**Kick-off: room service robot**

A hotel group wants its guests to get drinks and snacks at the room door at any hour, without keeping night staff for it. We will build a self-driving delivery robot that carries a chilled stock to the room, takes the order on a touch screen and hands out the goods. The group tenders for all its houses together; plan for 100 robots a year.

**Goods**
- 25 kg in all, and up to 10 kg in any one compartment.
- At least three lots, each locked, so that a guest reaches one lot only.
- One lot takes 20 standing 330 ml cans (66 mm across, 115 mm high). Another takes standing bottles of 200 mm.
- Drinks stay at 8 °C or below in a 25 °C corridor. Snacks may be warmer.
- A spilt litre must not reach the electrics.

**Travel**
- 1 m/s, and 7 hours between charges.
- Carpet, ramps of 1 in 20, and lift doors with a 30 mm gap and a 10 mm step.
- At most 600 mm wide, 800 mm long and 1,350 mm high. It turns round inside a lift car of 1,100 x 1,400 mm.
- At most 100 kg empty, as staff must be able to push a stopped robot out of a lift.

**People**
- It stops by itself, from full speed, for people and stair edges.
- Moving parts press on a hand with 100 N at most.
- It stays upright under a sideways push of 20% of its empty weight at 1.1 m, and under 100 N pressed down on an open, loaded compartment.
- A stop button is in reach of a standing person. Staff can get the goods out without power.
- The screen measures at least 18 inches.

**Fixed interfaces**
- The charging dock has two sprung contacts, 125 and 150 mm above the floor, and gives 29.2 V at 8 A.
- Lifts and room telephones are called over the hotel's Wi-Fi.

---

## What the corridor and the guest ask for

I take 80 kg empty as an estimate, so 105 kg or 1,030 N laden.

- **Ramp:** 1,030 x 0.05 + 3% rolling drag on carpet = 82 N.
- **Stop from 1 m/s:** at 1.5 m/s² with 50 ms of delay, 333 + 50 = 383 mm.
- **Side push:** 20% of 785 N = 157 N at 1.1 m.
- **Energy:** 130 W on average x 7 h = 910 Wh.

## Turning in a lift, and handing out one lot

| Choice | Taken | Alternative | Why it loses |
|---|---|---|---|
| Drive axle | two driven wheels at mid-length, a caster at each corner | the same base with its axle 200 mm further back | the front corners sweep a 1.09 m circle in a 1.1 m car; mid-length sweeps 0.75 m |
| Drive wheels | sprung | rigid | at the foot of a 1 in 20 ramp they hang 232 x 0.05 / 2 = 5.8 mm clear of the floor |
| Access to goods | four motor drawers | one door with shelves | the door opens the whole stock to one guest |
| Drawer drive | rack and pinion | self-locking screw | nobody could push it back, or pull it open without power |

The heavy things go low: the 9.8 kg battery lies between the wheels, 25 mm above the floor. Above the base comes a 36 mm slot for the laser scanner, then the cold cabinet, then the computer under a sloping 21 inch screen.

## The base: grip without losing the casters

Each wheel is a 165 mm hub motor. The ramp needs 82 x 0.0825 / 2 = 3.4 N m a wheel, against 7 N m rated. Speeding up at 1.5 m/s² on the ramp brings it to 9.9 N m, against 18 N m peak.

Each wheel's carrier slides on two 16 mm shafts. Four springs of 110 N, with the wheels' own weight, put about 506 N on the drive wheels; the casters bear the other 524 N. Springs of 91 N would put only 430 N there, and its grip of 430 x 0.6 = 260 N falls short of the 280 N that the front casters would then need at a 10 mm step. The carriers drop 10.5 mm, which covers the 5.8 mm at a ramp's foot. They rise only 4 mm before a hard buffer, so that a leaning robot soon stands on its outer drive wheel. The price is that the base rocks over a crest, and that the rear casters lift sooner at an open drawer and in a quick stop. An empty robot's quick stop takes 80 x 1.5 x 0.55 / 0.464 = 142 N off rear casters that bear 140 N, so its pitch down a ramp has to be worked out before release.

On a step one wheel may bear 515 N, 46 mm outside its shafts. That is 515 x 0.046 / 2 = 12 N m for each long ball bush, of the roughly 20 N m it can take. Traction adds to this, so it must be tested.

Three levels of 6 mm plate stand on 75 mm posts. Five more posts carry the cabinet over the scanner slot. All five lie outside the scanner's 270° field.

## Drawers that carry 10 kg and do not pinch

The three shallow drawers leave 120 mm under the frame for a 115 mm can; the tall one leaves 232 mm for bottles. An insert holds 24 cans. With 400 mm of travel, the head of each rear lane comes 29 mm clear of the front above, or 12 mm clear of the brow, and the cans behind are slid forward to it.

- **Force:** gasket 31 N + slides 3 N + ramp 7 N = 41 N. The gearmotor gives 0.6 N m / 12 mm = 50 N, and its current limit holds it near 70 N.
- **Speed:** 100 rpm x 75.4 mm = 126 mm/s.
- **Slides:** goods and drawer weigh 13.6 kg, on a pair rated for 45 kg. With 100 N more on the open front, the moment at the cabinet's face is 133 x 0.18 + 100 x 0.474 = 71 N m, against 441 x 0.175 = 77 N m at the rating; a pair for 35 kg would reach its rating at 60 N m. This is to be tested.

An electric latch locks each drawer. With the rear door off, a rod pushed through the back wall frees it without power. The flush front has no handle, so a suction handle for its pane must come with each robot; handle and rod aren't in the model yet.

## Keeping the cold in

About 1.3 m² of mostly 20 mm foam and 0.25 m² of double pane let in roughly 38 + 13 = 51 W at 17 K. A 60 W compressor set stands behind the cell and blows its warm air out through slots in the waist. A foam divider keeps the cold draught from the top drawer, which takes the snacks. The front uprights stand outside the cold wall, so they are laminate and not metal.

## Pieces at 100 a year

| Pieces | Material | Process | What it asks of the shape |
|---|---|---|---|
| White covers, base band, lid | PC, 3 mm | thermoformed, routed | draft, one wall |
| Skirt | ABS | thermoformed, routed | the same |
| Head surround, sill, waist strips, slot wall, rear panel | PA12 | powder-printed, painted | lugs and undercuts are free; the head surround is split in four |
| Drawer fronts, 400 a year | ABS | injection-moulded | 1° draft, cored bosses |
| Plates, cell walls, duct | aluminium 5052-H32 | laser-cut; the duct is also bent | flat blanks, corner reliefs |
| Bins, inserts | the same, anodised | laser-cut, bent | ears tie the bin's front to its sides |
| Face frame | stainless steel 304 | laser-cut | countersunk screws |
| Posts (the two slim ones are steel), rear uprights, wheel carriers | aluminium 6061-T6 | turned, sawn, milled | tapped holes |
| Front uprights, motor pads | phenolic laminate | sawn, routed | screws well inside the edges |
| Pinions; racks | brass; acetal | hobbed; milled | hub smaller than the tooth roots |
| Drip trays, floor liner | HIPS | thermoformed | 5° draft |
| Insulation, seals | closed-cell foam | laser- or die-cut | flat strips |

Bought: hub motors, casters, ball bushes, slides, gearmotors, latches, main and reserve battery, wheel driver, safety relay, scanner, sensors, camera, computer, screen and cooling set.

## Seeing, stopping and being pushed

The scanner's protective field and the stair sensors stop the wheel driver without the computer. The front stair sensors see the floor 425 mm ahead of the caster contacts, which is more than the 383 mm stop. One stop button stands on top at the rear, one low on the rear panel. A key switch frees the wheel brakes, so that staff can push the robot. When the main battery is flat, a reserve battery of 1.5 Ah feeds the release, for 1.5 / 2 = 0.75 h even at the 2 A of its fuse; without it the wheels would stay locked until a charger came.

## Leads and hoses

One trunk climbs behind the insulation. Wheel leads leave through the hollow axles with a free bow for the springing. Each drawer's light lead runs in a rolling loop of 20 mm radius, nearly seven lead diameters. A hose drains the evaporator into a tray that a hot pipe dries.

## Building and servicing it

The order is bottom plate with the reserve battery, sprung wheels, caster bridges, deck, base covers, battery, cabinet, drawers from the lowest up, head, then shells. The shells are bonded to pads that sit on the frame's ball studs, so the frame is their fixture. For service the battery comes out downward on its tray, after six screws, with the robot on a lifting stand. The reserve battery slides out to the rear, once the skirt and two screws are off. A drawer comes out once its light lead is unplugged and the two screws of its stop block are removed.

## Check against the brief

| Target | Verdict |
|---|---|
| 600 x 800 x 1,350 mm | met: 541 x 694 x 1,213 |
| Turns in the lift car | met: 0.75 m circle; the wider track and the bumper move a corner at most 30 mm aside and 106 mm ahead, or 0.11 m, which makes it 0.75 + 2 x 0.11 = 0.97 m |
| 100 kg empty | met on the 80 kg estimate; to be weighed |
| 25 kg; 10 kg a compartment | met; four drawers full of cans would weigh 34 kg, so the computer must add up the stock that staff enter, and not set off with more than 25 kg, which is still to be programmed |
| Three locked lots, 20 cans, 200 mm bottles | met: four, 24, 232 mm |
| 8 °C | to be tested, once the maker has given the cooling set's output to set against the 51 W |
| Spilt litre | met at rest on the level (1.4 litre tray, with a pan below); a ramp tilts the 12 mm tray by 440 x 0.05 = 22 mm, so the overflow's way to the pan, clear of latches and plugs, has to be worked out; slopping on the move and a spill over the screen to be tested |
| 1 m/s, ramp | met: 12.2 rad/s x 0.0825 m = 1.0 m/s, and 3.4 of 7 N m |
| 7 hours | not shown: a new battery holds 1,024 Wh against 910, but cooling set, computer, screen, scanner and light are rated 68 + 25 + 18 + 4 + 5 = 120 W before the wheels turn; the 130 W must be measured, and a larger battery fitted if it passes 1,024 / 7 = 146 W; once the battery has aged below 89% of its capacity, it falls short and must be replaced |
| 30 mm gap | met: crossed straight, a caster sinks 3 mm; turned along the gap, its wheel of 38 mm spans it, where one of 24 mm would drop in |
| 10 mm step | not shown: the front casters bear 524 / 2 = 262 N and need 262 x 0.93 = 244 N, and the tyres grip with 506 x 0.6 = 304 N; but the drive wheels' own climb needs a grip of √(82.5² - 72.5²) / 72.5 = 0.54, or about 0.59 with the casters' drag; as the 0.6 is a guess, the tread must be chosen by measured grip, and tested from a standstill and at a run |
| Stops for people, stairs | stairs met by distance; people to be tested; there is no contact bumper, and a soft one that trips the quick stop must be added, low enough to stay out of the stair sensors' sight; the length limit leaves it at most 800 - 694 = 106 mm of travel against a 383 mm stop, so its blow is to be tested |
| 100 N on a hand | steady force met: about 70 N; the first knock of a loaded drawer is to be tested |
| Side push of 20% | missed: with the centre of mass near 550 mm it goes over at (210 - 34) / 1,100 = 16%. The wheels and their carriers must move out to 0.20 x 1,100 + 34 = 254 mm from the middle, at the cost of passing room; the covers must stay within 600 mm, and the push is to be tested, as the sum leaves no margin for a guessed centre of mass |
| 100 N on an open drawer | stays up by estimate: about the front casters, 750 x 0.212 = 159 N m hold it against 133 x 0.22 + 100 x 0.51 = 80 N m, but the rear casters begin to lift; the slides bear 71 of their rated 77 N m; to be tested |
| Stop button, pushing, goods without power | stop button met, at 1.2 m; pushing met on level carpet, at 1,030 x 0.03 = 31 N, with a flat battery from the reserve battery; up a 10 mm step it takes about 270 N, so staff must try it, and may need a ramp plate; the rod unlocks a drawer, and pulling its flush front open with the suction handle is to be tested |
| 18 inch screen | met: 21 |
| Dock, Wi-Fi | met: contact strips at 125 and 150 mm, Wi-Fi in the computer |

## Too narrow yet to meet guests

The wider track and the bumper are not in the model that follows, and they hold up its release, as people could be hurt. For the track, new base covers have to be worked out over wheels 254 mm from the middle; for the bumper, its shape, its stiffness and the speed at which its travel is enough.

design.py (build123d, millimetres) builds the pieces and their assembly, and ends with product, the parts list, where each made piece names the folder of its shop programs. Its other words: bodies: what moves as one, the first standing still; joins: how the copies of a body hold; joints: a tree, each at 0 in the pose drawn; stops: copies that meet at the end of a range; couples: gears, screws, belts and cables; rolls: how it runs on the floor; springs: their two ends; cables: drawn only; order: each copy with the way it comes from, and how far; show: about six seconds of the product at work; along: threaded on before the wire is fixed; carries: the load of its use; yearly: how many are made in a year; spec: the ratings, loads, sizes and flows of such a product; drives: what moves each axis; tools: tool points with their payload. Part 1 of 5:

FILE: design.py
"""Hotel room service robot: a driven base, four motor drawers in a chilled cabinet, and a touch screen on top."""
import math
from collections import namedtuple
from functools import cache

from build123d import *


# ---------------------------------------------------------------- sizes of the outside
# The drawers face -y. Covers are cut from the skin and keep the robot's origin.
WALL = 3  # formed covers
BOND = 0.15  # glue line
ELASTIC_BOND = 0.6  # line of MS polymer, where nylon is bonded to a long cover that grows less in the warm
LAND_W, LAND_X, LAND_Y = 4, (-150, -50, 50, 150), (-180, -60, 60, 180)  # narrow lands that set its thickness
SEAM = 1  # gap between white covers

# A plan is eight tangent arcs: half width, y of the widest place, front and rear y, and the radii of its flanks, ends and corners.
Plan = namedtuple("Plan", "half widest front rear r_side r_front r_rear r_nose r_tail")
BODY_PLANS = {
    240: Plan(258, -12, -300, 338, 900, 2000, 900, 20, 110),
    730: Plan(253, -30, -300, 322, 880, 2000, 900, 20, 110),
    1220: Plan(234, -66, -300, 262, 850, 2000, 900, 20, 110),
}
BASE_PLAN = Plan(268, -20, -346, 345, 1000, 560, 900, 105, 120)
RIM_PLAN = Plan(220, -65, -300, 243, 950, 2000, 900, 20, 95)  # top edge of the white shells
HEAD_PLAN = Plan(208, -100, -344, 206, 1700, 360, 900, 14, 90)
GLASS_PLAN = Plan(199, -100, -339, 196, 1700, 360, 900, 14, 80)

TOP_SLOPE = 15
GLASS_Z, GLASS_SLOPE, GLASS_T = 1154, 15.5, 3  # heights of sloping planes are given at y = 0
RIM_Z, CREASE_Z = 1123, 1063
HEAD_CHAMFER_Z, HEAD_CHAMFER_SLOPE = 1127, 13.5
EDGE_X, EDGE_Y, EDGE_R = 210, -260, 55  # front edge of the white shells
CREASE_Y, CREASE_R = -233, 50
BODY_Z = 267  # underside of the white body
WAIST_Z, WAIST_SLOPE = 571, 11
GROOVE_Z, GROOVE_SLOPE, GROOVE_DEPTH = 551, 9, 8
GROOVE_TIP_Y, GROOVE_FULL_Y = -143, -122
STRIP_LAP, STRIP_BACK, STRIP_END_Y = 12, 12.5, 240
SIDE_STRIP_BACK = 15  # the side strips are thicker, as each carries its covers on two bosses
DOOR_HALF, DOOR_TOP_HALF, DOOR_TOP_Z, DOOR_R = 208, 188, 985, 40
VENTS, VENT_PITCH, VENT_W = 29, 12.5, 4
LIGHT_Z, LIGHT_T, LIGHT_W, LIGHT_Y = 288, 15, 10, 18
STEP_Y = -1  # the white shell steps up to the light band here

BAND_DRAFT = 3
BAND_TOP, BAND_LOW, CHEEK_Z, SHOULDER_Z = 225, 91, 40, 272
CHEEK_Y = (-245, -207, 10, 52)
RAMP_Y = (-14, 13)
BAY_HALF, BAY_TOP_HALF, BAY_Z, PANEL_SINK = 205, 180, 210, 6.5  # opening for the black rear panel
LID_Z = 231
SKIRT_Z, SKIRT_TOP, SKIRT_INSET, SKIRT_TOP_INSET, SKIRT_R = 22, 100, 23, 13.5, 7
WEDGE_NOSE, WEDGE_TAIL = (12, -250), (240, 10)

FRONT_HALF, FRONT_Y, FRONT_R, FRONT_BACK = 199, -326, 408, -258
FRONT_AXIS = FRONT_Y + FRONT_R
FRONT_GAP, PANE_GAP, FRONT_WALL, MOULD_DRAFT = 1, 3, 2.8, 1  # the seams widen toward the front with the draft
DRAWER_PITCH, LOW_PITCH, SILL_Z = 142, 254, 314
DRAWER_Z = [SILL_Z + LOW_PITCH + k * DRAWER_PITCH for k in (2, 1, 0)] + [SILL_Z]  # seams under drawers 1 to 4
BROW_Z = DRAWER_Z[0] + DRAWER_PITCH
COVE_Z, COVE_DEPTH = 1023, 20
PANE_HALF, PANE_T, PANE_SINK, PANE_LAP = 150, 2, 8, 9
BEVEL_W, SEAT_SINK = 24, PANE_SINK + PANE_T + BOND
LOW_PANE_HALF, LOW_PANE_Z, LOW_STEP_Z, LOW_BEVEL_W = 132, 105, 197, 20  # heights from the drawer's lower seam
MARK_X, MARK_T, MARK_Z, LOW_MARK_Z = (12, 63), 3, 15, 121
HEXAGON_R, HEXAGON_W = 9, 2.5
SCANNER_Y, SCANNER_D, SCANNER_COLLAR, SCANNER_PLAY = -298, 40, 50, 3
RECESS_HALF, RECESS_H, RECESS_DEPTH, RECESS_WEB_X, RECESS_WEB_T = 122, 10, 5, 82, 2  # under the rear edge of the glass
STOP_PLINTH = (38, 30, 3)  # with the crown, the 6 mm panel that an IEC 60947-5-1 button clamps

PITCH = {3: 0.5, 4: 0.7, 5: 0.8, 6: 1, 8: 1.25}  # ISO coarse threads
CLEAR = {3: 3.4, 4: 4.5, 5: 5.5, 6: 6.6, 8: 9, 12: 13}
PILOT, PILOT_CLEAR = 2.8, 3.9  # for 3.5 thread-forming screws
SMALL_PILOT = 2.3  # for 2.9 thread-forming screws
CLINCH_HOLE = {3: 4.2, 4: 5.4, 5: 7.1}  # for M3 and M5 standoffs, and M4 nuts
WASHER_T, SPRING_WASHER_T = 0.8, 0.5  # M4


def both(*points):
    """Each point and its mirror image."""
    return [(side * x, *rest) for x, *rest in points for side in ((1, -1) if x else (1,))]


def grid(xs, ys):
    return [(x, y) for x in xs for y in ys]


# Base: three levels of plate on posts of one length.
PLATE_T, POST_L, POST_D, SLIM_POST_D, POST_THREAD, POST_CHAMFER = 6, 75, 16, 10, 15, 0.5
BOTTOM_Z = SKIRT_Z + WALL
BOTTOM_TOP = BOTTOM_Z + PLATE_T
BRIDGE_Z = BOTTOM_TOP + POST_L
BRIDGE_TOP = BRIDGE_Z + PLATE_T
DECK_Z = BRIDGE_TOP + POST_L
DECK_TOP = DECK_Z + PLATE_T
FLOOR_Z, FLOOR_T = DECK_TOP + POST_L, 4
FLOOR_TOP = FLOOR_Z + FLOOR_T
BRIDGE_FEET, BRIDGE_POSTS = both((188, -160), (52, -280)), both((150, -165), (0, -262))  # of the front caster bridge; the rear one is turned round
CABINET_POSTS, SLIM_POSTS = both((0, -205), (140, 180)), both((160, -112))
SKIRT_SCREWS = both((60, -301), (220, -112), (218, 112), (0, 304))
LID_SCREWS, LID_STANDOFF, LID_FOOT_D = both((58, -175), (183, -32)), 35, 10
SHOULDER_LEG, SHOULDER_JOINT_Y = (210, 150), 200
NOSE_HALF, NOSE_SCREWS, NOSE_WALL, NOSE_LAP, NOSE_PLAY, DECK_INSET = 150, both((100, -314)), 4, 18, 0.5, 12  # the rib between the band's nose and the deck
BAY_CONTACTS, CONTACT = (125, 150), (120, 12, 5)
CONTACT_SCREW_X, CONTACT_Y, CONTACT_POST_X, CONTACT_POST_L = 45, 339, -30, 10
SWITCH_AT, RELEASE_AT, SWITCH_SEAT_Y, BASE_STOP_AT, BASE_STOP_TURN = (-110, 160), (110, 160), 316, (163, 310, 158), 30
PANEL_SCREWS, PANEL_SCREW_SINK, PANEL_BOSS, PANEL_PLAY = both((150, 196), (183, 112)), 5, (13, 4), 0.5
PANEL_HOLE, PANEL_COUNTERBORE = 5, 9  # the holes of two prints stray 0.85 from each other over 300
FRAME_LAP, FRAME_LEDGE = 12, 6  # of the rear panel's frame: behind the band, and behind the panel
FRAME_JOINT_Z, JAMB_FRONT_Y = 184, 258
INSERT_HOLE = (5, 10)  # for M4 x 8 heat-set inserts

WHEEL_D, WHEEL_W, WHEEL_X, DRUM_D = 165, 45, 210, 130  # 6.5 inch hub motor
AXLE_Z, AXLE_D, AXLE_FLATS, AXLE_BORE = WHEEL_D / 2, 16, 13, 8
HUB_BEARING_X = (-20, 10)  # 6003
CARRIER_X, CARRIER, CARRIER_R, CARRIER_LOW = 164, (38, 136, 46), 6, -6
CAP, CAP_SCREWS = (42, 58, 8), grid((-9.5, 9.5), (-17, 17))
GUIDE_Y, GUIDE_D, GUIDE_WAY = 48, 16, 18
BUSH_D, BUSH_L, BUSH_PLAY = 28, 70, 0.05  # LM16LUU ball bush, bonded in its seat with retaining compound
BUMP = 4  # a robot that is pushed sideways stands on its outer drive wheel after 3.5 degrees
BUFFER_D, DROOP_BUFFER_L, BUMP_BUFFER_L = 25, 35, 30
CARRIER_TOP = AXLE_Z + CARRIER_LOW + CARRIER[2]
DROOP = AXLE_Z + CARRIER_LOW - BOTTOM_TOP - DROOP_BUFFER_L
BUSH_Z = DECK_Z - BUMP_BUFFER_L - BUMP - BUSH_L
SPRING_D, SPRING_WIRE, SPRING_COILS, SPRING_FREE, SPRING_FITTED = 35, 3, 9, 104, DECK_Z - CARRIER_TOP

CASTER_AT, CASTER_D, CASTER_W, CASTER_TRAIL, CASTER_SWEEP = (145, 232), 75, 38, 20, 60  # as far out as the skirt lets them swivel
CASTERS = grid((CASTER_AT[0], -CASTER_AT[0]), (-CASTER_AT[1], CASTER_AT[1]))
CASTER_TURNS = (0, 0, 180, 0)
BATTERY, STRAP_Y, STRAP_W, STRAP_T, STRAP_BEND, STRAP_FOOT, STRAP_SCREW_X = (180, 280, 148), 105, 30, 2, 2, 28, 108
BATTERY_PAD, BATTERY_GAP = (100, STRAP_W, 3), 2  # sponge rubber, squeezed into the gap round the battery
STRAP_HALF, STRAP_H = BATTERY[0] / 2 + BATTERY_GAP, BATTERY[2] + BATTERY_GAP
MAIN_SOCKET, CHARGE_SOCKET, GAUGE_SOCKET, SOCKET_H = (-45, 55), (130, 55), (-130, 55), 6  # plus and minus, charging and data, low on its left side
PLUG, PLUG_NOSE, PLUG_GRIP, PLUG_LEAD_PITCH = (16, 40, 30), (34, 10, 14), 0.05, 12
PLUG_PLAY, GUARD_T, GUARD_LIP = 8, 2, 6  # round the plug on its way through the bottom plate, and the rubber angle on that edge
JACK_POINTS, JACK_D = grid((-165, 165), (-122, 122)), 12  # take the pins of the lifting stand on which the battery is changed
BATTERY_TRAY, BATTERY_TRAY_T, BATTERY_TRAY_SCREWS, BATTERY_TRAY_SINK = (250, 326), 4, grid((-80, 0, 80), (-152, 152)), 11.2
BRIDGE_EDGE, WHEEL_WAY = BATTERY[1] / 2 + BATTERY_GAP, WHEEL_D + 5  # battery and wheels come out downward
RESERVE, RESERVE_AT, RESERVE_HOLES = (80, 72, 42), (0, 215), ((-30, 0), (30, 0))  # reserve battery, which comes out rearward between the bridge's posts
DRIVER, DRIVER_Y, DRIVER_HOLES = (150, 97, 31), -200, grid((-69, 69), (-30, 30))
BATTERY_VOLTS, CHARGED_VOLTS, RAIL_VOLTS = 25.6, 28.8, 24
POWER_BOARD, BOARD_T, BOARD_CORNER, BOARD_STANDOFF = (150, 100), 1.6, 2, 10
CONTACTOR_AT, FUSE_AT, RELAY_AT, GEAR_HOLES = (-120, 54), (-97, 205), (120, 62), ((0, -26), (0, 26))
RELAY, DIN_RAIL, DIN_RAIL_HOLES = (22.5, 99, 114), (44, 35, 7.5), ((-16, 0), (16, 0))  # EN 60715 top hat rail
# The cliff sensors see the floor 425 ahead of the front casters and 305 behind the rear ones, outside the wheels' track.
# With 50 ms of delay the robot stops in 385 from 1 m/s; it reverses at 0.3 m/s.
FRONT_CLIFF, REAR_CLIFF, CLIFF_DIP = ((110, -278, 278), 25), ((52, 313, 186), 140), 35  # place, and heading from the front
SENSOR, SENSOR_FLANGE, SENSOR_HOLES, SENSOR_SEAT, SIGHT_D = (18, 18, 16), (18, 36), ((0, -14), (0, 14)), 9, 10
REAR_SENSOR_AT, REAR_SIGHT_D = (0, 327, 186), 14
SENSOR_WAY, SENSOR_WAY_Z, SENSOR_WAY_D = (0, -234), 283, 14  # the front sensors' leads come through the face frame, and go down here
SCANNER_HOLES, SCANNER_SOCKET_X = grid((-20, 20), (-20, 20)), 8
SCANNER_BRACKET, BRACKET_HOLES, BRACKET_SLOT = (76, 50), both((32, 0)), (30, 14)
DECK_WINDOW, TRUNK_AT, TRUNK_D = (120, 170), (80, 274), 48

# Cabinet
CELL_HALF, CELL_FRONT, CELL_BACK, CELL_TOP, LINER_T = 183, -252, 220, 996, 2
CELL_OUT = CELL_HALF + LINER_T
BREAK_T, BREAK_W = 4, 7  # plastic strips keep the cold walls off the floor and the head deck
WALL_Z, WALL_TOP = FLOOR_TOP + BREAK_T, CELL_TOP - BREAK_T
UPRIGHT, UPRIGHT_L = 20, WALL_TOP - WALL_Z
FRONT_UPRIGHT, REAR_UPRIGHT = (CELL_OUT + UPRIGHT / 2, CELL_FRONT + UPRIGHT / 2), (CELL_HALF - UPRIGHT / 2, CELL_BACK - UPRIGHT / 2)
UPRIGHTS = both(FRONT_UPRIGHT, REAR_UPRIGHT)
FACE_HALF, FACE_T, FACE_BAR, FACE_SCREW_Z = 207, 3, 7, (330, 470, 678, 820, 962)
SIDE_SCREW_Z, BACK_SCREW_Z, STUD_Z = (325, 530, 790, 965), (312, 680), (430, 945)
FOAM_T, FOAM_HOLE_D, DIVIDER_T, THICK_STRIP_T, THIN_STRIP_T = 20, 15, 12, 10, 5
WALL_FRONT, CORNER_FOAM_Y, UPRIGHT_FOAM_TOP = CELL_FRONT + 1, 226, 950  # the cold walls stand clear of the face frame
BACK_OUT = CELL_BACK + LINER_T
ROOF_T = 4
FLOOR_PLUG_D = 12  # over each screw that holds the cabinet to the base
PAN_SHEET, PAN_WALL, PAN_DRAFT, PAN_EDGE_R, PAN_CORNER_R, FLOOR_PAN_H = 2, 1.8, 5, 4, 7, 24  # formed trays
ROOF_TOP = CELL_TOP + ROOF_T
SILL_SCREWS = both((179, 284))
PAD_Y, PAD_Z, PAD_L, RIB_FOOT, RIB_WEB, RIB_T = (-90, 130), (446, 975), 70, 40, 18, 4
STUD_COLLAR, STUD_KEY, STUD_BALL, STUD_REACH, STUD_THREAD = 2.5, 7, 8, 9, 10  # DIN 71803 ball stud, form C, ball 8, M5
STUD_SOCKET, RIB_BOSS_D = (14, STUD_REACH - 6, STUD_REACH + 7), 20  # the socket's bore, and its mouth and floor from the stud's seat
SOCKET_RING = (15.6, STUD_REACH + 2, STUD_REACH + 4.5)  # its retaining ring: diameter, and from where to where
SIDE_STUD_X = CELL_HALF + STUD_THREAD  # the side studs stand on clinch standoffs, and their threads end flush with the cell's inside
COVER_SCREWS, COVER_BOSS_D, COVER_HOLE = ((-190, 534), (20, 556)), 12, 5.5  # lock a side cover from inside the cell, with drawer 4 out
CLAMP, BACK_CLAMPS, SIDE_CLAMP, CLIP_Y = (70, 20, 12), ((54, 830), (54, 970)), (-22, 900), (-100, 140)

PITCHES = [DRAWER_PITCH] * 3 + [LOW_PITCH]
STROKE, BIN_GAP, BIN_T, BIN_BACK, BIN_BEND, BIN_RELIEF, BIN_SIDE_MOST = 400, 11, 1.5, 195, 2, 2, 150
SLIDE_W, SLIDE_H, SLIDE_L, SLIDE_Z = 13.1, 45, 450, 39  # 45 mm ball slide, which takes up a room of 12.7 to 13.5; heights from the seam under the drawer
BIN_HALF = CELL_HALF - SLIDE_W
SLIDE_SCREW_Y, BIN_SCREW_Y = (FRONT_UPRIGHT[1], 186), (-215, 160)
MODULE, TEETH, BACKLASH, PINION_Y, PINION_Z = 1, 24, 0.2, -210, 90
PINION_W, PINION_HUB, SHAFT_D, SHAFT_FLAT, SET_SCREW_AT = 9, (18, 10), 8, 3, 15
RACK_W, RACK_H, RACK_STEP, RACK_TEETH, RACK_SCREW_Y, RACK_SCREW_DROP = 10, 12, math.pi * MODULE, 129, (-190, 0, 170), 6.5
RACK_Y = (-230, PINION_Y + RACK_TEETH * RACK_STEP)  # so many teeth lie behind the pinion when the drawer is shut
RACK_Z = PINION_Z - MODULE * TEETH / 2  # pitch line
HOOD_END, HOOD_Z, HOOD_GAP = -188, (RACK_Z + MODULE + 2.5, 108), 1.5  # the pinion's guard: its gaps to rack and bin stay under 4, as ISO 13857 asks
HOOD_SCREW, HOOD_PEG, HOOD_PEG_D = (FRONT_UPRIGHT[1], 95), (-194, 103), 4
END_BLOCK, END_BLOCK_Z, END_SCREW_PITCH, END_PAD, END_TONGUE = (10, 30, 12), 124, 16, (8, 3), (11, 22)  # a drawer's stop, on its left side
END_BLOCK_Y = CELL_FRONT + STROKE + END_PAD[1] + END_BLOCK[1] / 2
MOTOR_PAD_T, MOTOR_HOLES, PINION_HOLE, M4_SINK = 8, grid((-13, 27), (-14, 14)), 30, 9
PAD_SLOTS, MESH_PLAY, PAD_SPAN, PAD_NOTCH = ((-12, 27), (46, 23), (46, -23)), 1.5, ((-21.5, 54), (-33, 37)), 9
PAD_HOLE_SHIFT = 3.5  # the pad's large hole lies behind the shaft, so that each screw stands two diameters from every edge of the laminate
GEARBOX, MOTOR_CAN = ((-19, 39), 40, 27), (31, 69)
CAN_END = GEARBOX[0][1] + MOTOR_CAN[1]
LATCH, LATCH_HOLES, LATCH_SPIGOT, LATCH_SPIGOT_D = ((146, 196), (88, 130), 10), ((178, 94), (186, 124)), (158, 97), 14
STRIKE_Y, STRIKE_Z, STRIKE_T, STRIKE_TONGUE, STRIKE_HOLES = (112, 140), (112, 124), 8, 24, ((119, 118), (133, 118))
UNLOCK_X, UNLOCK_Z, UNLOCK_D = 178, 100, 4  # with the rear door off, a rod pushed in here frees a drawer without power
FRONT_SCREW_X, FRONT_SCREW_Z, BIN_EAR_H, BIN_EAR_X = 159, 26, 30, 152  # the bin's sides end in ears behind the upper screws
BIN_EAR_Y = FRONT_BACK + BIN_T + 0.1
FRONT_RIM, GASKET_W, GASKET_T = FRONT_BACK - PANE_T, 5.5, 4  # the gasket is squeezed to 3 on the face frame
BIN_VENTS, BIN_VENT, BIN_VENT_PITCH, BIN_VENT_Z = 15, (12, 40), 15, 72  # in its back; those of drawer 2 lie before the blower's inlet
BIN_SIGHT_HALF, FRONT_BOSS_D, PIN_DRAFT = 134, 7, 0.55
MARK_BACK, MARK_BOARD, MARK_BOARD_X, MARK_BOARD_Y = -298, (156, 14), 72, -295
LEAD_X, LEAD_Z, LEAD_ANCHOR_Y, LEAD_D, LEAD_HOLE, LEAD_PLUG_Y = -176.5, (72, 112), -62, 3, 10, (-215, -190)  # the hole passes the lead's plugs
LEAD_LOOP_Y = 150  # the middle of its rolling loop, a half circle of R20, with the drawer shut
DRIP_TRAY, BIN_MIDDLE = (330, 440, 12), (FRONT_BACK + BIN_BACK) / 2
INSERT_T, INSERT_BEND, INSERT_H, INSERT_HALF, INSERT_L = 1.5, 1.5, 45, 160, 426
INSERT_RIB_X, INSERT_TAB_Y, INSERT_TAB_L, INSERT_TAB_PLAY = (-78, 0, 78), (-138, 6, 196), 14, 0.1
CAN_D, CAN_COLUMNS, CAN_ROWS, CAN_LANE = 68, range(-117, 118, 78), (-174, -102, -30), (42, 174)

EVAPORATOR, EVAPORATOR_Z, EVAPORATOR_HOLES = (260, 340), 580, grid((-120, 120), (-160, 160))
BLOWER, BLOWER_Z, BLOWER_HOLES = (220, 40, 22), 775, ((-118, 0), (118, 0))
GUTTER_Z, GUTTER_HALF, GUTTER_SCREWS, DRAIN_X = 372, 136, both((100, 396)), 0
DUCT_Z, DUCT_HALF, DUCT_SCREWS = (556, 642), 160, both((11 * VENT_PITCH, 616))  # each screw lies behind a vent slot
DUCT_Y, DUCT_SIDE_Y, DUCT_T, DUCT_BEND = BACK_OUT + FOAM_T, 282, 2, 2
DUCT_CORNER = DUCT_T + DUCT_BEND + 1
DUCT_SEAL_T, DUCT_LIP_W, DUCT_SQUEEZE, SHELF_GAP = 6, 14, 1, 2
DOOR_STANDOFF, CAGE_HALF, CAGE_WALL = 50, 7, 3
DOOR_SEAT_Y = DUCT_Y + DUCT_T + DOOR_STANDOFF
CONDENSER, CONDENSER_Y, CONDENSER_EAR = (240, 56, 55), 277, 128
DRIER_AT, COIL_R, COIL_H = (-127, -20), 13, 30  # from the condenser's middle
COMPRESSOR_AT, COMPRESSOR_HOLES = (-88, 273), ((-42, 0), (42, 0))
TRAY, TRAY_AT, TRAY_HOLES = (50, 52, 30), (8, 280), ((-33, 0), (33, 0))
PIPE_AT, PIPE_HOLE_D, BLOWER_LEAD_AT = (-114, 450), 20, (-140, BLOWER_Z + 14)
SUCTION, CAPILLARY, PROBE = (-3, 0, 10), (5, -2, 2), (4, 4, 2)  # place in the pipe grommet, and diameter

# Head
SHORT, LONG, TALL = 35, 90, 150
RAIL_STANDOFFS = {SHORT: (172, -150), LONG: (172, 65), TALL: (18, 178)}  # length and place
BROW_LUGS, LUG_T = both((100, -280)), 4
HEAD_WALL, RAIL_DEPTH, REAR_RAIL_DEPTH, RAIL_JOINT_V = 2.5, 85, 60, 118
DISPLAY, DISPLAY_V, DISPLAY_EARS, EAR_DEPTH = (275, 478, 12), -63, grid((-148, 148), (-220, 90)), 12  # 21 inch panel, 262 x 465 active
FOIL_T, FOIL_TAIL_W, TOUCH_BOARD, TOUCH_BOARD_AT = 0.3, 24, (22, 40, 4), (-162, -40)  # the touch sensor on the glass, and its controller
DISPLAY_GAP, DISPLAY_SEAL = 1.3, (5, 2)  # under the sensor, and the foam tape that is squeezed in it
DISPLAY_TOP = -GLASS_T - FOIL_T - DISPLAY_GAP
CAMERA, CAMERA_AT, CAMERA_TILT, CAMERA_SHELF_T = (90, 25, 25), (0, -325, 1024), 45, 3
TRIPOD_D, TRIPOD_PITCH, TRIPOD_DEPTH, TRIPOD_SCREW_L, TRIPOD_AT = 6.35, 1.27, 6, 8, (0, -CAMERA[1] / 2, -15)  # ISO 1222 socket, 1/4-20
PORT_X, PORT_V, PORT = 108, -14, (24, 5)  # sound ports in the cove
STOP_SHELF_T, STOP_SHELF_REACH, STOP_GUSSET, STOP_NUT_WAY = 4, 15, 24, 29
TOP_STOP_Y, STOP_HOLE = 223, 22.5  # IEC 60947-5-1 mounting hole, 22.3 to 22.7
COMPUTER, COMPUTER_AT, COMPUTER_HOLES = (150, 105, 50), (-30, 70), grid((-50, 50), (-37.5, 37.5))
DRAWER_BOARD, DRAWER_BOARD_AT, DRAWER_BOARD_HOLES, CLINCH_STANDOFF = (160, 100), (40, -110), grid((-75, 75), (-45, 45)), 12
SPEAKER_AT, SPEAKER_HOLES = (-105, -215), ((0, -32), (0, 32))

# Sockets, from the middle of their boards
POWER_SOCKETS = {"supply": (-3, 42), "cooler": (13, 9), "computer": (24, 9), "band": (34, 9), "relay": (50, 9), "drawers": (54, -12), "signal": (14, -14),
                 "dock": (-52, -14), "battery": (-31, 9), "release": (-18, -4), "reserve": (20, 36)}
DRAWER_SOCKETS = {"computer": (-55, 41), "supply": (-32, 41), **{f"motor {k + 1}": (54 - 20 * k, 41) for k in range(4)},
                  **{f"latch {k + 1}": (70, 15 * k - 32) for k in range(4)}, **{f"light {k + 1}": (-70, 18 - 12 * k) for k in range(4)}}
MARK_SOCKET_X = -62


# ---------------------------------------------------------------- standard parts, to their ISO sizes
def turned(*points):
    """A solid of revolution about z through (radius, z)."""
    return Solid.revolve(Face(Wire.make_polygon([(r, 0, z) for r, z in points])), 360, Axis.Z)


def rod(d, start, way, length):
    return Solid.make_cylinder(d / 2, length, Plane(start, z_dir=way))


def hexagon(across, low, high):
    corners = [Vector(across / math.sqrt(3), 0, low).rotate(Axis.Z, 60 * k) for k in range(6)]
    return Solid.extrude(Face(Wire.make_polygon(corners)), (0, 0, high - low))


def shank(d, length):
    return (0, -length), (d / 2 - 0.5, -length), (d / 2, 0.5 - length)


@cache
def cap_screw(d, length):
    head, key = {3: (5.5, 2.5), 4: (7, 3), 5: (8.5, 4), 6: (10, 5), 8: (13, 6)}[d]
    return turned(*shank(d, length), (d / 2, 0), (head / 2, 0), (head / 2, d), (0, d)) - hexagon(key, 0.45 * d, d)


@cache
def button_screw(d, length):
    head, high, key = {3: (5.7, 1.65, 2), 4: (7.6, 2.2, 2.5), 5: (9.5, 2.75, 3), 6: (10.5, 3.3, 4), TRIPOD_D: (11.1, 3.4, 4)}[d]
    return turned(*shank(d, length), (d / 2, 0), (head / 2, 0), (0.46 * head, 0.4 * high), (0.62 * key, high), (0, high)) - hexagon(key, 0.4 * high, high)


@cache
def lock_screw(d, length):
    """For a short grip in metal. The head has the sizes of ISO 7380-2; the locking serrations under its flange are left out"""
    flange, thick = {4: (9.4, 0.8), 5: (11.8, 1), 6: (13.6, 1.2)}[d]
    return button_screw(d, length) + turned((d / 2, 0), (flange / 2, 0), (flange / 2, 0.6 * thick), (flange / 2 - 0.4, thick), (d / 2, thick))


@cache
def washer_screw(d, length):
    """For plastics: its captive wave washer (DIN 6900-2) follows their creep. z = 0 is under the washer, which is drawn flat"""
    washer = rod({4: 9, 5: 11}[d], (0, 0, 0), (0, 0, 1), SPRING_WASHER_T)
    return washer + Pos(0, 0, SPRING_WASHER_T) * button_screw(d, length)


@cache
def sunk_screw(d, length):
    return turned(*shank(d, length), (d / 2, -0.62 * d), (1.12 * d, 0), (0, 0)) - hexagon({4: 2.5, 5: 3}[d], -0.45 * d, 0)


@cache
def tapping_screw(d, length):
    head, high = 1.89 * d, 0.83 * d
    return turned((0, -length), (0.1 * d, -length), (d / 2, 0.8 * d - length), (d / 2, 0), (head / 2, 0), (head / 2, 0.58 * high), (0.34 * head, high), (0, high))


def make_set_screw():
    return turned(*shank(4, 6), (2, 0), (0, 0)) - hexagon(2, -2.3, 0)


def make_caster_nut():
    return hexagon(18, 0, 10.8) + turned((0, 10.8), (8.45, 10.8), (7.2, 14.4), (0, 14.4)) - rod(12, (0, 0, 0), (0, 0, 1), 15)


def make_washer():
    return turned((2.15, 0), (4.5, 0), (4.5, WASHER_T), (2.15, WASHER_T))


def make_spring_washer():
    return turned((2.15, 0), (4.5, 0), (4.5, SPRING_WASHER_T), (2.15, SPRING_WASHER_T))


def make_insert():
    return turned((2, -8), (2.5, -8), (2.5, 0), (2, 0))


def make_clinch_nut():
    return turned((2, -0.9), (CLINCH_HOLE[4] / 2, -0.9), (CLINCH_HOLE[4] / 2, 0), (3.95, 0), (3.95, 2), (2, 2))


def clinch_standoff(d, length):
    return turned((d / 2, 0), (CLINCH_HOLE[d] / 2, 0), (CLINCH_HOLE[d] / 2, length), (d / 2, length))


def make_rubber_foot():
    d, high = END_PAD
    return turned((0, 0), (d / 2, 0), (0.42 * d, -high), (0, -high))


@cache
def hex_standoff(length, male=6):
    """M4, male below and female above."""
    return hexagon(7, 0, length) + rod(4, (0, 0, 0), (0, 0, -1), male) - rod(4, (0, 0, length), (0, 0, -1), 8)


def make_door_standoff():
    """M4, female at both ends."""
    return hexagon(7, 0, DOOR_STANDOFF) - [rod(4, (0, 0, 0), UP, 12), rod(4, (0, 0, DOOR_STANDOFF), DOWN, 12)]


def make_ball_stud():
    with BuildPart() as stud:
        add(rod(5, (0, 0, 0), (0, 0, -1), STUD_THREAD))
        add(hexagon(STUD_KEY, 0, STUD_COLLAR))
        add(rod(4, (0, 0, 0), (0, 0, 1), STUD_REACH))
        with Locations((0, 0, STUD_REACH)):
            Sphere(STUD_BALL / 2)
    return stud.part


def make_stud_socket():
    """A rubber cup, 4% larger than its bore, with a retaining ring; z = 0 is the stud's seat."""
    (d, mouth, floor), (ring, near, far), ball, r = STUD_SOCKET, SOCKET_RING, STUD_REACH, STUD_BALL / 2
    return turned((r + 0.5, mouth - 1.5), (d / 2 + 2, mouth - 1.5), (d / 2 + 2, mouth), (0.52 * d, mouth), (0.52 * d, near), (ring / 2, near), (0.52 * d, far),
                  (0.52 * d, floor), (0, floor), (0, ball + r), (0.45 * r, ball + r), (r + 0.1, ball + 1.2), (r + 0.1, ball - 1), (r - 0.6, ball - 2.3), (r - 0.6, ball - 4))


@cache
def grommet(hole, plate, lead=None):
    """Sits in a hole, with a lip on each face of the plate; z = 0 is one of them. A membrane closes round a lead."""
    r, bore, lip = hole / 2, hole / 2 - 1.5, hole / 2 + 2
    membrane = [(bore, 0.8), (lead / 2, 0.8), (lead / 2, 0), (bore, 0)] if lead else []
    return turned((bore, -1.2), (lip, -1.2), (lip, 0), (r, 0), (r, plate), (lip, plate), (lip, plate + 1.2), (bore, plate + 1.2), *membrane)


def make_floor_plug():
    """A blind grommet; z = 0 is the underside of the floor liner."""
    return grommet(FLOOR_PLUG_D, PAN_WALL) + rod(FLOOR_PLUG_D, (0, 0, PAN_WALL), UP, 1.2)


def make_pipe_grommet():
    """A split plug that closes round the two pipes and the probe's lead."""
    with BuildPart() as plug:
        add(grommet(PIPE_HOLE_D, LINER_T))
        add(rod(PIPE_HOLE_D, (0, 0, -1.2), UP, LINER_T + 2.4))
        add([rod(d, (u, v, -2), UP, LINER_T + 4) for u, v, d in (SUCTION, CAPILLARY, PROBE)], mode=Mode.SUBTRACT)
    return plug.part


def make_cable_clamp():
    """Self-adhesive, for leads side by side along y; z = 0 is its back."""
    wide, high, long = CLAMP
    with BuildPart() as clamp:
        Box(wide, long, high, align=(Align.CENTER, Align.CENTER, Align.MIN))
        with Locations((0, 0, high / 2)):
            Box(wide - 4, long, high - 4, mode=Mode.SUBTRACT)
    return clamp.part


def make_cable_clip():
    """Self-adhesive, for one lead along y; z = 0 is its back."""
    reach = -LEAD_X - BIN_HALF
    return block((-6, 6), (-6, 6), (0, 1.5)) + block((-3, 3), (-4, 4), (0, reach + 3)) - rod(3.1, (0, -6, reach), REAR, 12)


def make_lead_plug():
    """A mated two-pole plug along y, on a self-adhesive foot; z = 0 is its back."""
    reach = -LEAD_X - BIN_HALF
    return block((-7, 7), LEAD_PLUG_Y, (0, 1.5)) + block((-4, 4), LEAD_PLUG_Y, (0, reach + 3))


def tapped(d, depth):
    """What drill and tap take out of a blind hole, downward from z = 0."""
    core, drilled = round(d - PITCH[d], 1) / 2, depth + 4 * PITCH[d]
    return turned((0, 0), (d / 2, 0), (d / 2, -depth), (core, -depth), (core, -drilled), (0, -drilled - 0.6 * core))


def facing(point, way):
    """The place of a screw or fitting whose head looks that way."""
    return Plane(point, z_dir=way).location


UP, DOWN, RIGHT, LEFT, REAR, FRONT = (0, 0, 1), (0, 0, -1), (1, 0, 0), (-1, 0, 0), (0, 1, 0), (0, -1, 0)

# ---------------------------------------------------------------- the skin
def tan(degrees):
    return math.tan(math.radians(degrees))


def cos(degrees):
    return math.cos(math.radians(degrees))


def sloping(z, slope):
    """The plane through height z at y = 0 that rises to the rear."""
    return Plane((0, 0, z), (1, 0, 0), (0, -tan(slope), 1))


def arcs(plan, inset=0.0):
    """Front, nose corner, flank, tail corner and rear of a plan's +x half: centre, radius, first and last angle."""
    side = Vector(plan.half - plan.r_side, plan.widest)
    front, rear = Vector(0, plan.front + plan.r_front), Vector(0, plan.rear - plan.r_rear)

    def corner(end, r_end, r, way):
        a, b, span = plan.r_side - r, r_end - r, end - side
        along = (a * a - b * b + span.length**2) / (2 * span.length)
        unit = span.normalized()
        return side + unit * along + Vector(-unit.Y, unit.X) * way * math.sqrt(a * a - along * along)

    nose, tail = corner(front, plan.r_front, plan.r_nose, -1), corner(rear, plan.r_rear, plan.r_tail, 1)
    turns = [-90, *(math.degrees(math.atan2(v.Y, v.X)) for v in (nose - front, nose - side, tail - side, tail - rear)), 90]
    radii = (plan.r_front, plan.r_nose, plan.r_side, plan.r_tail, plan.r_rear)
    return [(c, r - inset, a, b) for c, r, a, b in zip((front, nose, side, tail, rear), radii, turns, turns[1:])]


def on_arc(arc, share):
    centre, radius, first, last = arc
    return centre + Vector(radius, 0).rotate(Axis.Z, first + (last - first) * share)


def flank_x(plan, y):
    return plan.half - plan.r_side + math.sqrt(plan.r_side**2 - (y - plan.widest) ** 2)


def rear_y(plan, x, inset=0.0):
    centre, radius, _, _ = next(arc for arc in arcs(plan, inset)[3:] if abs(x) >= on_arc(arc, 1).X - 0.01)
    return centre.Y + math.sqrt(radius**2 - (abs(x) - centre.X) ** 2)


def mirrored(point):
    return Vector(-point.X, point.Y, point.Z)


def outline(plan, inset=0.0):
    """The whole plan as a face, drawn in by inset."""
    front, *flank, rear = [[on_arc(arc, share) for share in (0, 0.5, 1)] for arc in arcs(plan, inset)]
    left = [[mirrored(p) for p in three[::-1]] for three in flank[::-1]]
    ring = [[mirrored(front[2]), front[0], front[2]], *flank, [rear[0], rear[2], mirrored(rear[0])], *left]
    return Face(Wire([Edge.make_three_point_arc(*three) for three in ring]))


def on_slope(plan, slope):
    """The plan as it is drawn on a sloping plane."""
    return plan._replace(widest=plan.widest / cos(slope), front=plan.front / cos(slope), rear=plan.rear / cos(slope))


def profile(*corners):
    """A face through corners (u, v), or (u, v, radius) where they are rounded."""
    with BuildSketch() as sketch:
        area = sum(a[0] * b[1] - a[1] * b[0] for a, b in zip(corners, corners[1:] + corners[:1]))
        Polygon(*[c[:2] for c in (corners if area > 0 else corners[::-1])], align=None)
        for u, v, radius in (c for c in corners if len(c) > 2):
            fillet(sketch.vertices().sort_by_distance((u, v, 0))[0], radius)
    return sketch.face()


def symmetric(*corners):
    """A profile from the corners of its +u half."""
    return profile(*corners, *[(-c[0], *c[1:]) for c in corners[::-1] if c[0]])


def sheet(u, v, radius=2):
    return profile((u[0], v[0], radius), (u[1], v[0], radius), (u[1], v[1], radius), (u[0], v[1], radius))


def prism(face, plane, start, end):
    return Solid.extrude(plane.offset(start) * face, plane.z_dir * (end - start))


def block(x, y, z):
    return Solid.make_box(x[1] - x[0], y[1] - y[0], z[1] - z[0], Plane((x[0], y[0], z[0])))


def lofted(*faces, ruled=True):
    return Solid.make_loft([face.outer_wire() for face in faces], ruled)


FROM_SIDE = Plane.YZ  # u = y, v = z
FROM_REAR = Plane((0, 0, 0), (-1, 0, 0), (0, 1, 0))  # u = -x, v = z
FROM_REAR_TOP = Plane((0, 0, 0), (-1, 0, 0), (0, 1, tan(TOP_SLOPE)))  # looks along the top's slope
FAR = 420


def body_plan(z):
    """The white body's plan at a height, on the parabola through its three sections."""
    weights = [math.prod((z - b) / (a - b) for b in BODY_PLANS if b != a) for a in BODY_PLANS]
    return Plan(*(sum(w * size for w, size in zip(weights, sizes)) for sizes in zip(*BODY_PLANS.values())))


@cache
def body(inset=0.0):
    """The white body before its edges are bevelled."""
    low, high = min(BODY_PLANS), max(BODY_PLANS)
    levels = [low + (high - low) * k / 4 for k in range(5)]
    return lofted(*[Pos(0, 0, z) * outline(body_plan(z), inset) for z in levels], ruled=False)


def bevel_stations():
    """Edge, crease and outward direction of the bevel: up the front, round the corner and along the top to the rear centre."""
    turn = 90 - TOP_SLOPE

    def bend(y, z_top, radius, share):
        centre = Vector(0, y + radius, z_top + y * tan(TOP_SLOPE) - radius * tan(turn / 2))
        return centre + Vector(0, -radius, 0).rotate(Axis.X, -turn * share)

    def on_body(y, z):
        return Vector(flank_x(body_plan(z), y), y, z)

    out, rim, rim_plane = Vector(1, 0, 0), on_slope(RIM_PLAN, TOP_SLOPE), sloping(RIM_Z, TOP_SLOPE)
    edge, crease = bend(EDGE_Y, RIM_Z, EDGE_R, 0), bend(CREASE_Y, CREASE_Z, CREASE_R, 0)
    lag = edge.Z - crease.Z
    stations = [(Vector(EDGE_X, EDGE_Y, z + lag), on_body(CREASE_Y, z), out) for z in (50, 200, 350, 500, 650, 780, 860, 910, 940)]
    for share in (0, 0.25, 0.5, 0.75, 1):
        edge, crease = bend(EDGE_Y, RIM_Z, EDGE_R, share), bend(CREASE_Y, CREASE_Z, CREASE_R, share)
        stations.append((edge + out * EDGE_X, on_body(crease.Y, crease.Z), out))
    for y, lead in ((-190, 20), (-150, 16), (-100, 12), (-40, 10), (20, 10), (80, 10), (125, 12)):
        edge = Vector(flank_x(rim, y / cos(TOP_SLOPE)), y, RIM_Z + y * tan(TOP_SLOPE))
        stations.append((edge, on_body(y + lead, CREASE_Z + (y + lead) * tan(TOP_SLOPE)), out))
    for k, share in ((3, 0), (3, 0.25), (3, 0.5), (3, 0.75), (3, 1), (4, 0.5), (4, 1)):
        arc, z = arcs(rim)[k], CREASE_Z
        for _ in range(4):
            crease = on_arc(arcs(body_plan(z))[k], share)
            z = CREASE_Z + crease.Y * tan(TOP_SLOPE)
        stations.append((rim_plane.from_local_coords(on_arc(arc, share)), crease + Vector(0, 0, z), (on_arc(arc, share) - arc[0]).normalized()))
    return stations + [tuple(map(mirrored, station)) for station in stations[-2::-1]]

def bevel_cutter(inset):
    """A three-sided bar whose inner face is the bevel."""
    edges, creases, outs = zip(*bevel_stations())
    steps = [0.0]
    for a, b in zip(edges, edges[1:]):
        steps.append(steps[-1] + (b - a).length)
    rails = [[], [], []]
    for k, (edge, crease, out) in enumerate(zip(edges, creases, outs)):
        before, after = max(k - 1, 0), min(k + 1, len(edges) - 1)
        normal = (edges[after] + creases[after] - edges[before] - creases[before]).cross(edge - crease).normalized()
        sink = normal * (-inset if normal.dot(out) > 0 else inset)
        beyond = edge + (edge - crease) * 2.6 + sink
        for rail, point in zip(rails, (crease + (crease - edge) * 0.5 + sink, beyond, beyond + out * 160)):
            rail.append(point)
    splines = [Edge.make_spline(rail, parameters=steps) for rail in rails]
    sides = [Face.make_surface_from_curves(splines[k - 1], splines[k]) for k in range(3)]
    ends = [Face(Wire.make_polygon([rail[k] for rail in rails])) for k in (0, -1)]
    return Solid(Shell(sides + ends)).fix()


@cache
def bevelled_body(inset=0.0):
    return (body(inset) - bevel_cutter(inset)).solids().sort_by(SortBy.VOLUME)[-1]


@cache
def white_skin():
    return bevelled_body() - bevelled_body(WALL)


@cache
def base(inset=0.0):
    """The base's flank, which draws in toward the floor."""
    return lofted(*[Pos(0, 0, z) * outline(BASE_PLAN, inset + (BAND_TOP - z) * tan(BAND_DRAFT)) for z in (SKIRT_Z, LIGHT_Z + 10)])


@cache
def lands():
    """Upright slices, in which a printed piece reaches across its elastic glue line."""
    with BuildPart() as slices:
        with BuildSketch():
            with Locations(*grid(LAND_X, [0])):
                Rectangle(LAND_W, 2 * FAR)
            with Locations(*grid([0], LAND_Y)):
                Rectangle(2 * FAR, LAND_W)
        extrude(amount=1300)
    return slices.part


@cache
def bedded(skin):
    """The room inside the body's or the base's covers, less the elastic glue line between the lands."""
    return skin(WALL + ELASTIC_BOND) + (skin(WALL + BOND) & lands())


def waist(y, lift=0.0):
    return y, WAIST_Z + y * tan(WAIST_SLOPE) + lift


def groove(y, lift=0.0):
    return y, GROOVE_Z + y * tan(GROOVE_SLOPE) + lift


def rim(y):
    return y, RIM_Z + y * tan(TOP_SLOPE)


def upper_trim():
    return profile(waist(EDGE_Y, SEAM / 2), waist(FAR, SEAM / 2), rim(FAR), (*rim(EDGE_Y), EDGE_R))


def lower_trim():
    top = LIGHT_Z + LIGHT_T + SEAM
    return profile((EDGE_Y, BODY_Z), (STEP_Y, BODY_Z, 6), (LIGHT_Y - SEAM, top, 6), (FAR, top), groove(FAR),
                   (*groove(GROOVE_FULL_Y), 8), waist(GROOVE_TIP_Y, -SEAM / 2), waist(EDGE_Y, -SEAM / 2))


def hatch_trim(grow):
    """The hatch, seen along the top's slope."""
    low = (WAIST_Z - 60) * cos(TOP_SLOPE)
    return symmetric((DOOR_HALF + grow + 2, low), (DOOR_TOP_HALF + grow, DOOR_TOP_Z * cos(TOP_SLOPE) + grow, DOOR_R + grow))


def groove_trim(lap):
    if lap:
        return profile(waist(CREASE_Y + 10, lap), waist(CREASE_Y + 10, -lap), groove(GROOVE_TIP_Y, -lap), groove(FAR, -lap), waist(FAR, lap))
    return profile(waist(GROOVE_TIP_Y), groove(GROOVE_FULL_Y), groove(FAR), waist(FAR))


def band_trim():
    a, b, c, d = CHEEK_Y
    return profile((-FAR, BAND_LOW), (a, BAND_LOW, 25), (b, CHEEK_Z, 14), (c, CHEEK_Z, 20), (d, BAND_LOW, 25), (FAR, BAND_LOW),
                   (FAR, SHOULDER_Z), (RAMP_Y[1], SHOULDER_Z), (RAMP_Y[0], BAND_TOP, 6), (-FAR, BAND_TOP))


def bay_trim(grow=0.0):
    return symmetric((BAY_HALF + grow + 6, BAND_LOW - 30), (BAY_TOP_HALF + grow, BAY_Z + grow, 20 + grow))


def other_hand(part):
    return part.mirror(Plane.YZ)


# ---------------------------------------------------------------- white covers
@cache
def make_upper_shell_right():
    with BuildPart() as shell:
        add(white_skin())
        add(prism(upper_trim(), FROM_SIDE, SEAM / 2, FAR), mode=Mode.INTERSECT)
        add(prism(hatch_trim(SEAM / 2), FROM_REAR_TOP, 260, 800), mode=Mode.SUBTRACT)
    return shell.part


@cache
def make_lower_shell_right():
    with BuildPart() as shell:
        add(white_skin())
        add(prism(lower_trim(), FROM_SIDE, 100, FAR), mode=Mode.INTERSECT)
        add(block((0, DOOR_HALF + SEAM / 2), (0, FAR), (0, CREASE_Z)), mode=Mode.SUBTRACT)
    return shell.part


def make_upper_shell_left():
    return other_hand(make_upper_shell_right())


def make_lower_shell_left():
    return other_hand(make_lower_shell_right())


def make_rear_hatch():
    with BuildPart() as hatch:
        add(white_skin())
        add(prism(hatch_trim(-SEAM / 2), FROM_REAR_TOP, 260, 800), mode=Mode.INTERSECT)
        add(prism(upper_trim(), FROM_SIDE, -FAR, FAR), mode=Mode.INTERSECT)
    return hatch.part


def make_rear_apron():
    with BuildPart() as apron:
        add(white_skin())
        add(prism(lower_trim(), FROM_SIDE, -DOOR_HALF + SEAM / 2, DOOR_HALF - SEAM / 2), mode=Mode.INTERSECT)
        add(block((-FAR, FAR), (-FAR, 100), (0, CREASE_Z)), mode=Mode.SUBTRACT)
    return apron.part


@cache
def waist_ring(back):
    """The band behind the waist: its lips are bonded to the covers above and below, its middle is the groove's floor."""
    with BuildPart() as ring:
        add(bedded(body) - body(back))
        add(prism(groove_trim(STRIP_LAP), FROM_SIDE, -FAR, FAR), mode=Mode.INTERSECT)
        add(prism(groove_trim(0), FROM_SIDE, -FAR, FAR) - body(GROOVE_DEPTH), mode=Mode.SUBTRACT)
    return ring.part


ON_WAIST = sloping(WAIST_Z, WAIST_SLOPE).location  # the place of the waist strips


@cache
def make_waist_strip_right():
    with BuildPart() as strip:
        add(ON_WAIST.inverse() * waist_ring(SIDE_STRIP_BACK))
        add(block((DOOR_HALF + SEAM / 2, FAR), (-FAR, FAR), (-FAR, FAR)), mode=Mode.INTERSECT)
        for y, z in COVER_SCREWS:  # bosses that stand on the cell's wall
            boss = (rod(COVER_BOSS_D, (CELL_OUT, y, z), RIGHT, 100) & body(GROOVE_DEPTH + 1)) - rod(INSERT_HOLE[0], (CELL_OUT, y, z), RIGHT, INSERT_HOLE[1])
            add(ON_WAIST.inverse() * boss)
    return strip.part


def make_waist_strip_left():
    return other_hand(make_waist_strip_right())


def screw_cage(x, z):
    """Holds the head of a door screw, which is turned through the vent slot: it locks the door, and jacks it off its ball studs"""
    wall, high = DOOR_SEAT_Y + CAGE_WALL, z + CAGE_HALF
    with BuildPart() as cage:
        add(block((x - CAGE_HALF, x + CAGE_HALF), (DOOR_SEAT_Y, FAR), (z - CAGE_HALF, high)) & body(GROOVE_DEPTH + 1))
        for d, near, far in ((CLEAR[4], DOOR_SEAT_Y, wall), (7.6, wall, wall + 4.5)):
            add(rod(d, (x, near, z), REAR, far - near) + block((x - d / 2, x + d / 2), (near, far), (z, high)), mode=Mode.SUBTRACT)
        add(block((x - VENT_W / 2, x + VENT_W / 2), (wall, FAR), (z - VENT_W / 2, high)), mode=Mode.SUBTRACT)
    return cage.part


def make_vent_strip():
    slotted = prism(profile(groove(200, 2), groove(FAR, 2), waist(FAR, -2), waist(200, -2)), FROM_SIDE, -FAR, FAR)
    with BuildPart() as strip:
        add(ON_WAIST.inverse() * (waist_ring(STRIP_BACK) & block((-DOOR_HALF + 3, DOOR_HALF - 3), (STRIP_END_Y, FAR), (0, CREASE_Z))))
        with BuildSketch():
            with GridLocations(VENT_PITCH, 0, VENTS, 1):
                Rectangle(VENT_W, FAR, align=(Align.CENTER, Align.MIN))
        add(extrude(amount=-60, mode=Mode.PRIVATE) & (ON_WAIST.inverse() * slotted), mode=Mode.SUBTRACT)
        add([ON_WAIST.inverse() * screw_cage(*at) for at in DUCT_SCREWS])
    return strip.part


def bonded_rib(z, zone, room):
    """A foot that lies on the inside of a white cover, with a web behind it."""
    foot = (room & block(*zone, (z - RIB_FOOT / 2, z + RIB_FOOT / 2))) - body(WALL + RIB_T)
    return foot + ((body(WALL + 1) & block(*zone, (z - RIB_T / 2, z + RIB_T / 2))) - body(WALL + RIB_WEB))


def snap_rib(z, zone, studs, room):
    """Holds a white cover: its bosses take the rubber sockets that snap over the ball studs"""
    (d, mouth, floor), (ring, near, far) = STUD_SOCKET, SOCKET_RING
    with BuildPart() as rib:
        add(bonded_rib(z, zone, room))
        for place in studs:
            add((place * rod(RIB_BOSS_D, (0, 0, mouth), UP, 110)) & body(WALL + 1.5))
            add(place * rod(d, (0, 0, mouth), UP, floor - mouth), mode=Mode.SUBTRACT)
            add(place * rod(ring, (0, 0, near), UP, far - near), mode=Mode.SUBTRACT)
    return rib.part


@cache
def side_pad(y, z):
    return snap_rib(z, ((CELL_OUT + FOAM_T + 2, FAR), (y - PAD_L / 2, y + PAD_L / 2)), [facing((SIDE_STUD_X, y, z), RIGHT)], body(WALL + BOND))


def make_lower_front_pad_right():
    return side_pad(PAD_Y[0], PAD_Z[0])


def make_lower_front_pad_left():
    return other_hand(make_lower_front_pad_right())


def make_lower_rear_pad_right():
    return side_pad(PAD_Y[1], PAD_Z[0])


def make_lower_rear_pad_left():
    return other_hand(make_lower_rear_pad_right())


def make_upper_front_pad_right():
    return side_pad(PAD_Y[0], PAD_Z[1])


def make_upper_front_pad_left():
    return other_hand(make_upper_front_pad_right())


def make_upper_rear_pad_right():
    return side_pad(PAD_Y[1], PAD_Z[1])


def make_upper_rear_pad_left():
    return other_hand(make_upper_rear_pad_right())


def door_rib(z):
    half = REAR_UPRIGHT[0] + RIB_BOSS_D / 2 + 2
    return snap_rib(z, ((-half, half), (BACK_OUT + FOAM_T, FAR)), [facing((x, BACK_OUT, z), REAR) for x, _ in both(REAR_UPRIGHT)], bedded(body))


def make_apron_rib():
    return door_rib(STUD_Z[0])


def make_hatch_rib():
    return door_rib(STUD_Z[1])


def light_ring(outer, inner, start):
    plan = body_plan(LIGHT_Z)
    return (outline(plan, outer) - outline(plan, inner)) & profile((-FAR, start), (FAR, start), (FAR, FAR), (-FAR, FAR))


def make_light_band():
    with BuildPart() as band:
        extrude(light_ring(2, 2 + LIGHT_W, LIGHT_Y), LIGHT_T, dir=(0, 0, 1))
    return band.part


def make_light_strip():
    with BuildPart() as strip:
        extrude(light_ring(2.1 + LIGHT_W, 4.6 + LIGHT_W, LIGHT_Y + 10), 10, dir=(0, 0, 1))
    return strip.part


# ---------------------------------------------------------------- base covers
def make_base_band():
    with BuildPart() as band:
        add(base() - base(WALL))
        add(prism(band_trim(), FROM_SIDE, -FAR, FAR), mode=Mode.INTERSECT)
        add(prism(bay_trim(), FROM_REAR, 0, FAR), mode=Mode.SUBTRACT)
    return band.part


def lid_body(inset=0.0):
    """The base's top with its chamfered edge."""
    drop, shift = LID_Z - BAND_TOP + 6, inset * math.sqrt(2)
    return lofted(Pos(0, 0, LID_Z - drop) * outline(BASE_PLAN, shift - 6), Pos(0, 0, LID_Z - inset) * outline(BASE_PLAN, drop - 6 + shift - inset))


LID_HOLES = [((0, SCANNER_Y), SCANNER_COLLAR + 2 * SCANNER_PLAY), (CABINET_POSTS[0], POST_D + 4), (SENSOR_WAY, SENSOR_WAY_D), *[(at, SLIM_POST_D + 2) for at in SLIM_POSTS]]


def make_base_lid():
    with BuildPart() as lid:
        add(lid_body() - lid_body(WALL))
        add(block((-FAR, FAR), (-FAR, RAMP_Y[0] - 4), (BAND_TOP + 0.1, LID_Z + 1)), mode=Mode.INTERSECT)
        for at, d in LID_HOLES + [(at, CLEAR[4]) for at in LID_SCREWS]:
            add(rod(d, (*at, LID_Z + 1), DOWN, WALL + 2), mode=Mode.SUBTRACT)
    return lid.part


def make_nose_rib():
    """Laps the joint of band and lid, and takes a knock on the nose past the scanner into the deck's edge"""
    under_lid = LID_Z - WALL - BOND
    room = base(WALL + BOND) - (block((-FAR, FAR), (-FAR, FAR), (BAND_TOP - 5, FAR)) - lid_body(WALL + BOND))
    with BuildPart() as rib:
        add(room & block((-NOSE_HALF, NOSE_HALF), (-FAR, 0), (DECK_Z, FAR)))
        for inset, low, high in ((DECK_INSET - NOSE_PLAY, DECK_Z, DECK_TOP), (NOSE_LAP, DECK_Z, LID_Z), (WALL + 2 + NOSE_WALL, DECK_TOP + NOSE_WALL, under_lid - NOSE_WALL)):
            add(prism(outline(BASE_PLAN, inset), Plane.XY, low, high), mode=Mode.SUBTRACT)
        for x, y in NOSE_SCREWS:
            add(prism(sheet((x - 6, x + 6), (-FAR, y + 6), 5), Plane.XY, DECK_TOP, under_lid - 2) & base(WALL + 3))
            add(rod(INSERT_HOLE[0], (x, y, DECK_TOP), UP, INSERT_HOLE[1]), mode=Mode.SUBTRACT)
    return rib.part


def skirt_body(inset=0.0):
    """The skirt as a solid tub."""
    lean = (SKIRT_INSET - SKIRT_TOP_INSET) / (SKIRT_TOP - SKIRT_Z)
    with BuildPart() as tub:
        add(lofted(*[Pos(0, 0, z) * outline(BASE_PLAN, SKIRT_INSET + inset - (z - SKIRT_Z) * lean) for z in (SKIRT_Z + inset, SKIRT_TOP + 10)]))
        fillet(tub.faces().sort_by(Axis.Z)[0].edges(), SKIRT_R - inset)
    return tub.part


def skirt_opening():
    """What is routed out of the skirt's floor: it leaves a flange, and clears casters and wheels"""
    with BuildSketch() as opening:
        add(outline(BASE_PLAN, 52))
        with Locations(*CASTERS):
            Circle(CASTER_SWEEP)
        RectangleRounded(2 * WHEEL_X + WHEEL_W + 6, WHEEL_WAY, 8)
    return opening.face()


def make_skirt():
    with BuildPart() as skirt:
        add(skirt_body() - skirt_body(WALL))
        split(bisect_by=Plane.XY.offset(SKIRT_TOP), keep=Keep.BOTTOM)
        add(prism(skirt_opening(), Plane.XY, 0, BOTTOM_TOP + 5), mode=Mode.SUBTRACT)
        for at in SKIRT_SCREWS:
            add(rod(CLEAR[5], (*at, 0), UP, BOTTOM_TOP), mode=Mode.SUBTRACT)
    return skirt.part


def ramp(z, ahead=0.0):
    """The line on which the base rises behind the scanner slot."""
    return RAMP_Y[0] + (RAMP_Y[1] - RAMP_Y[0]) * (z - BAND_TOP) / (SHOULDER_Z - BAND_TOP) - ahead, z


def behind_ramp(ahead):
    return profile(ramp(BAND_TOP - 20, ahead), (FAR, BAND_TOP - 20), (FAR, LIGHT_Z + 10), ramp(LIGHT_Z + 10, ahead))
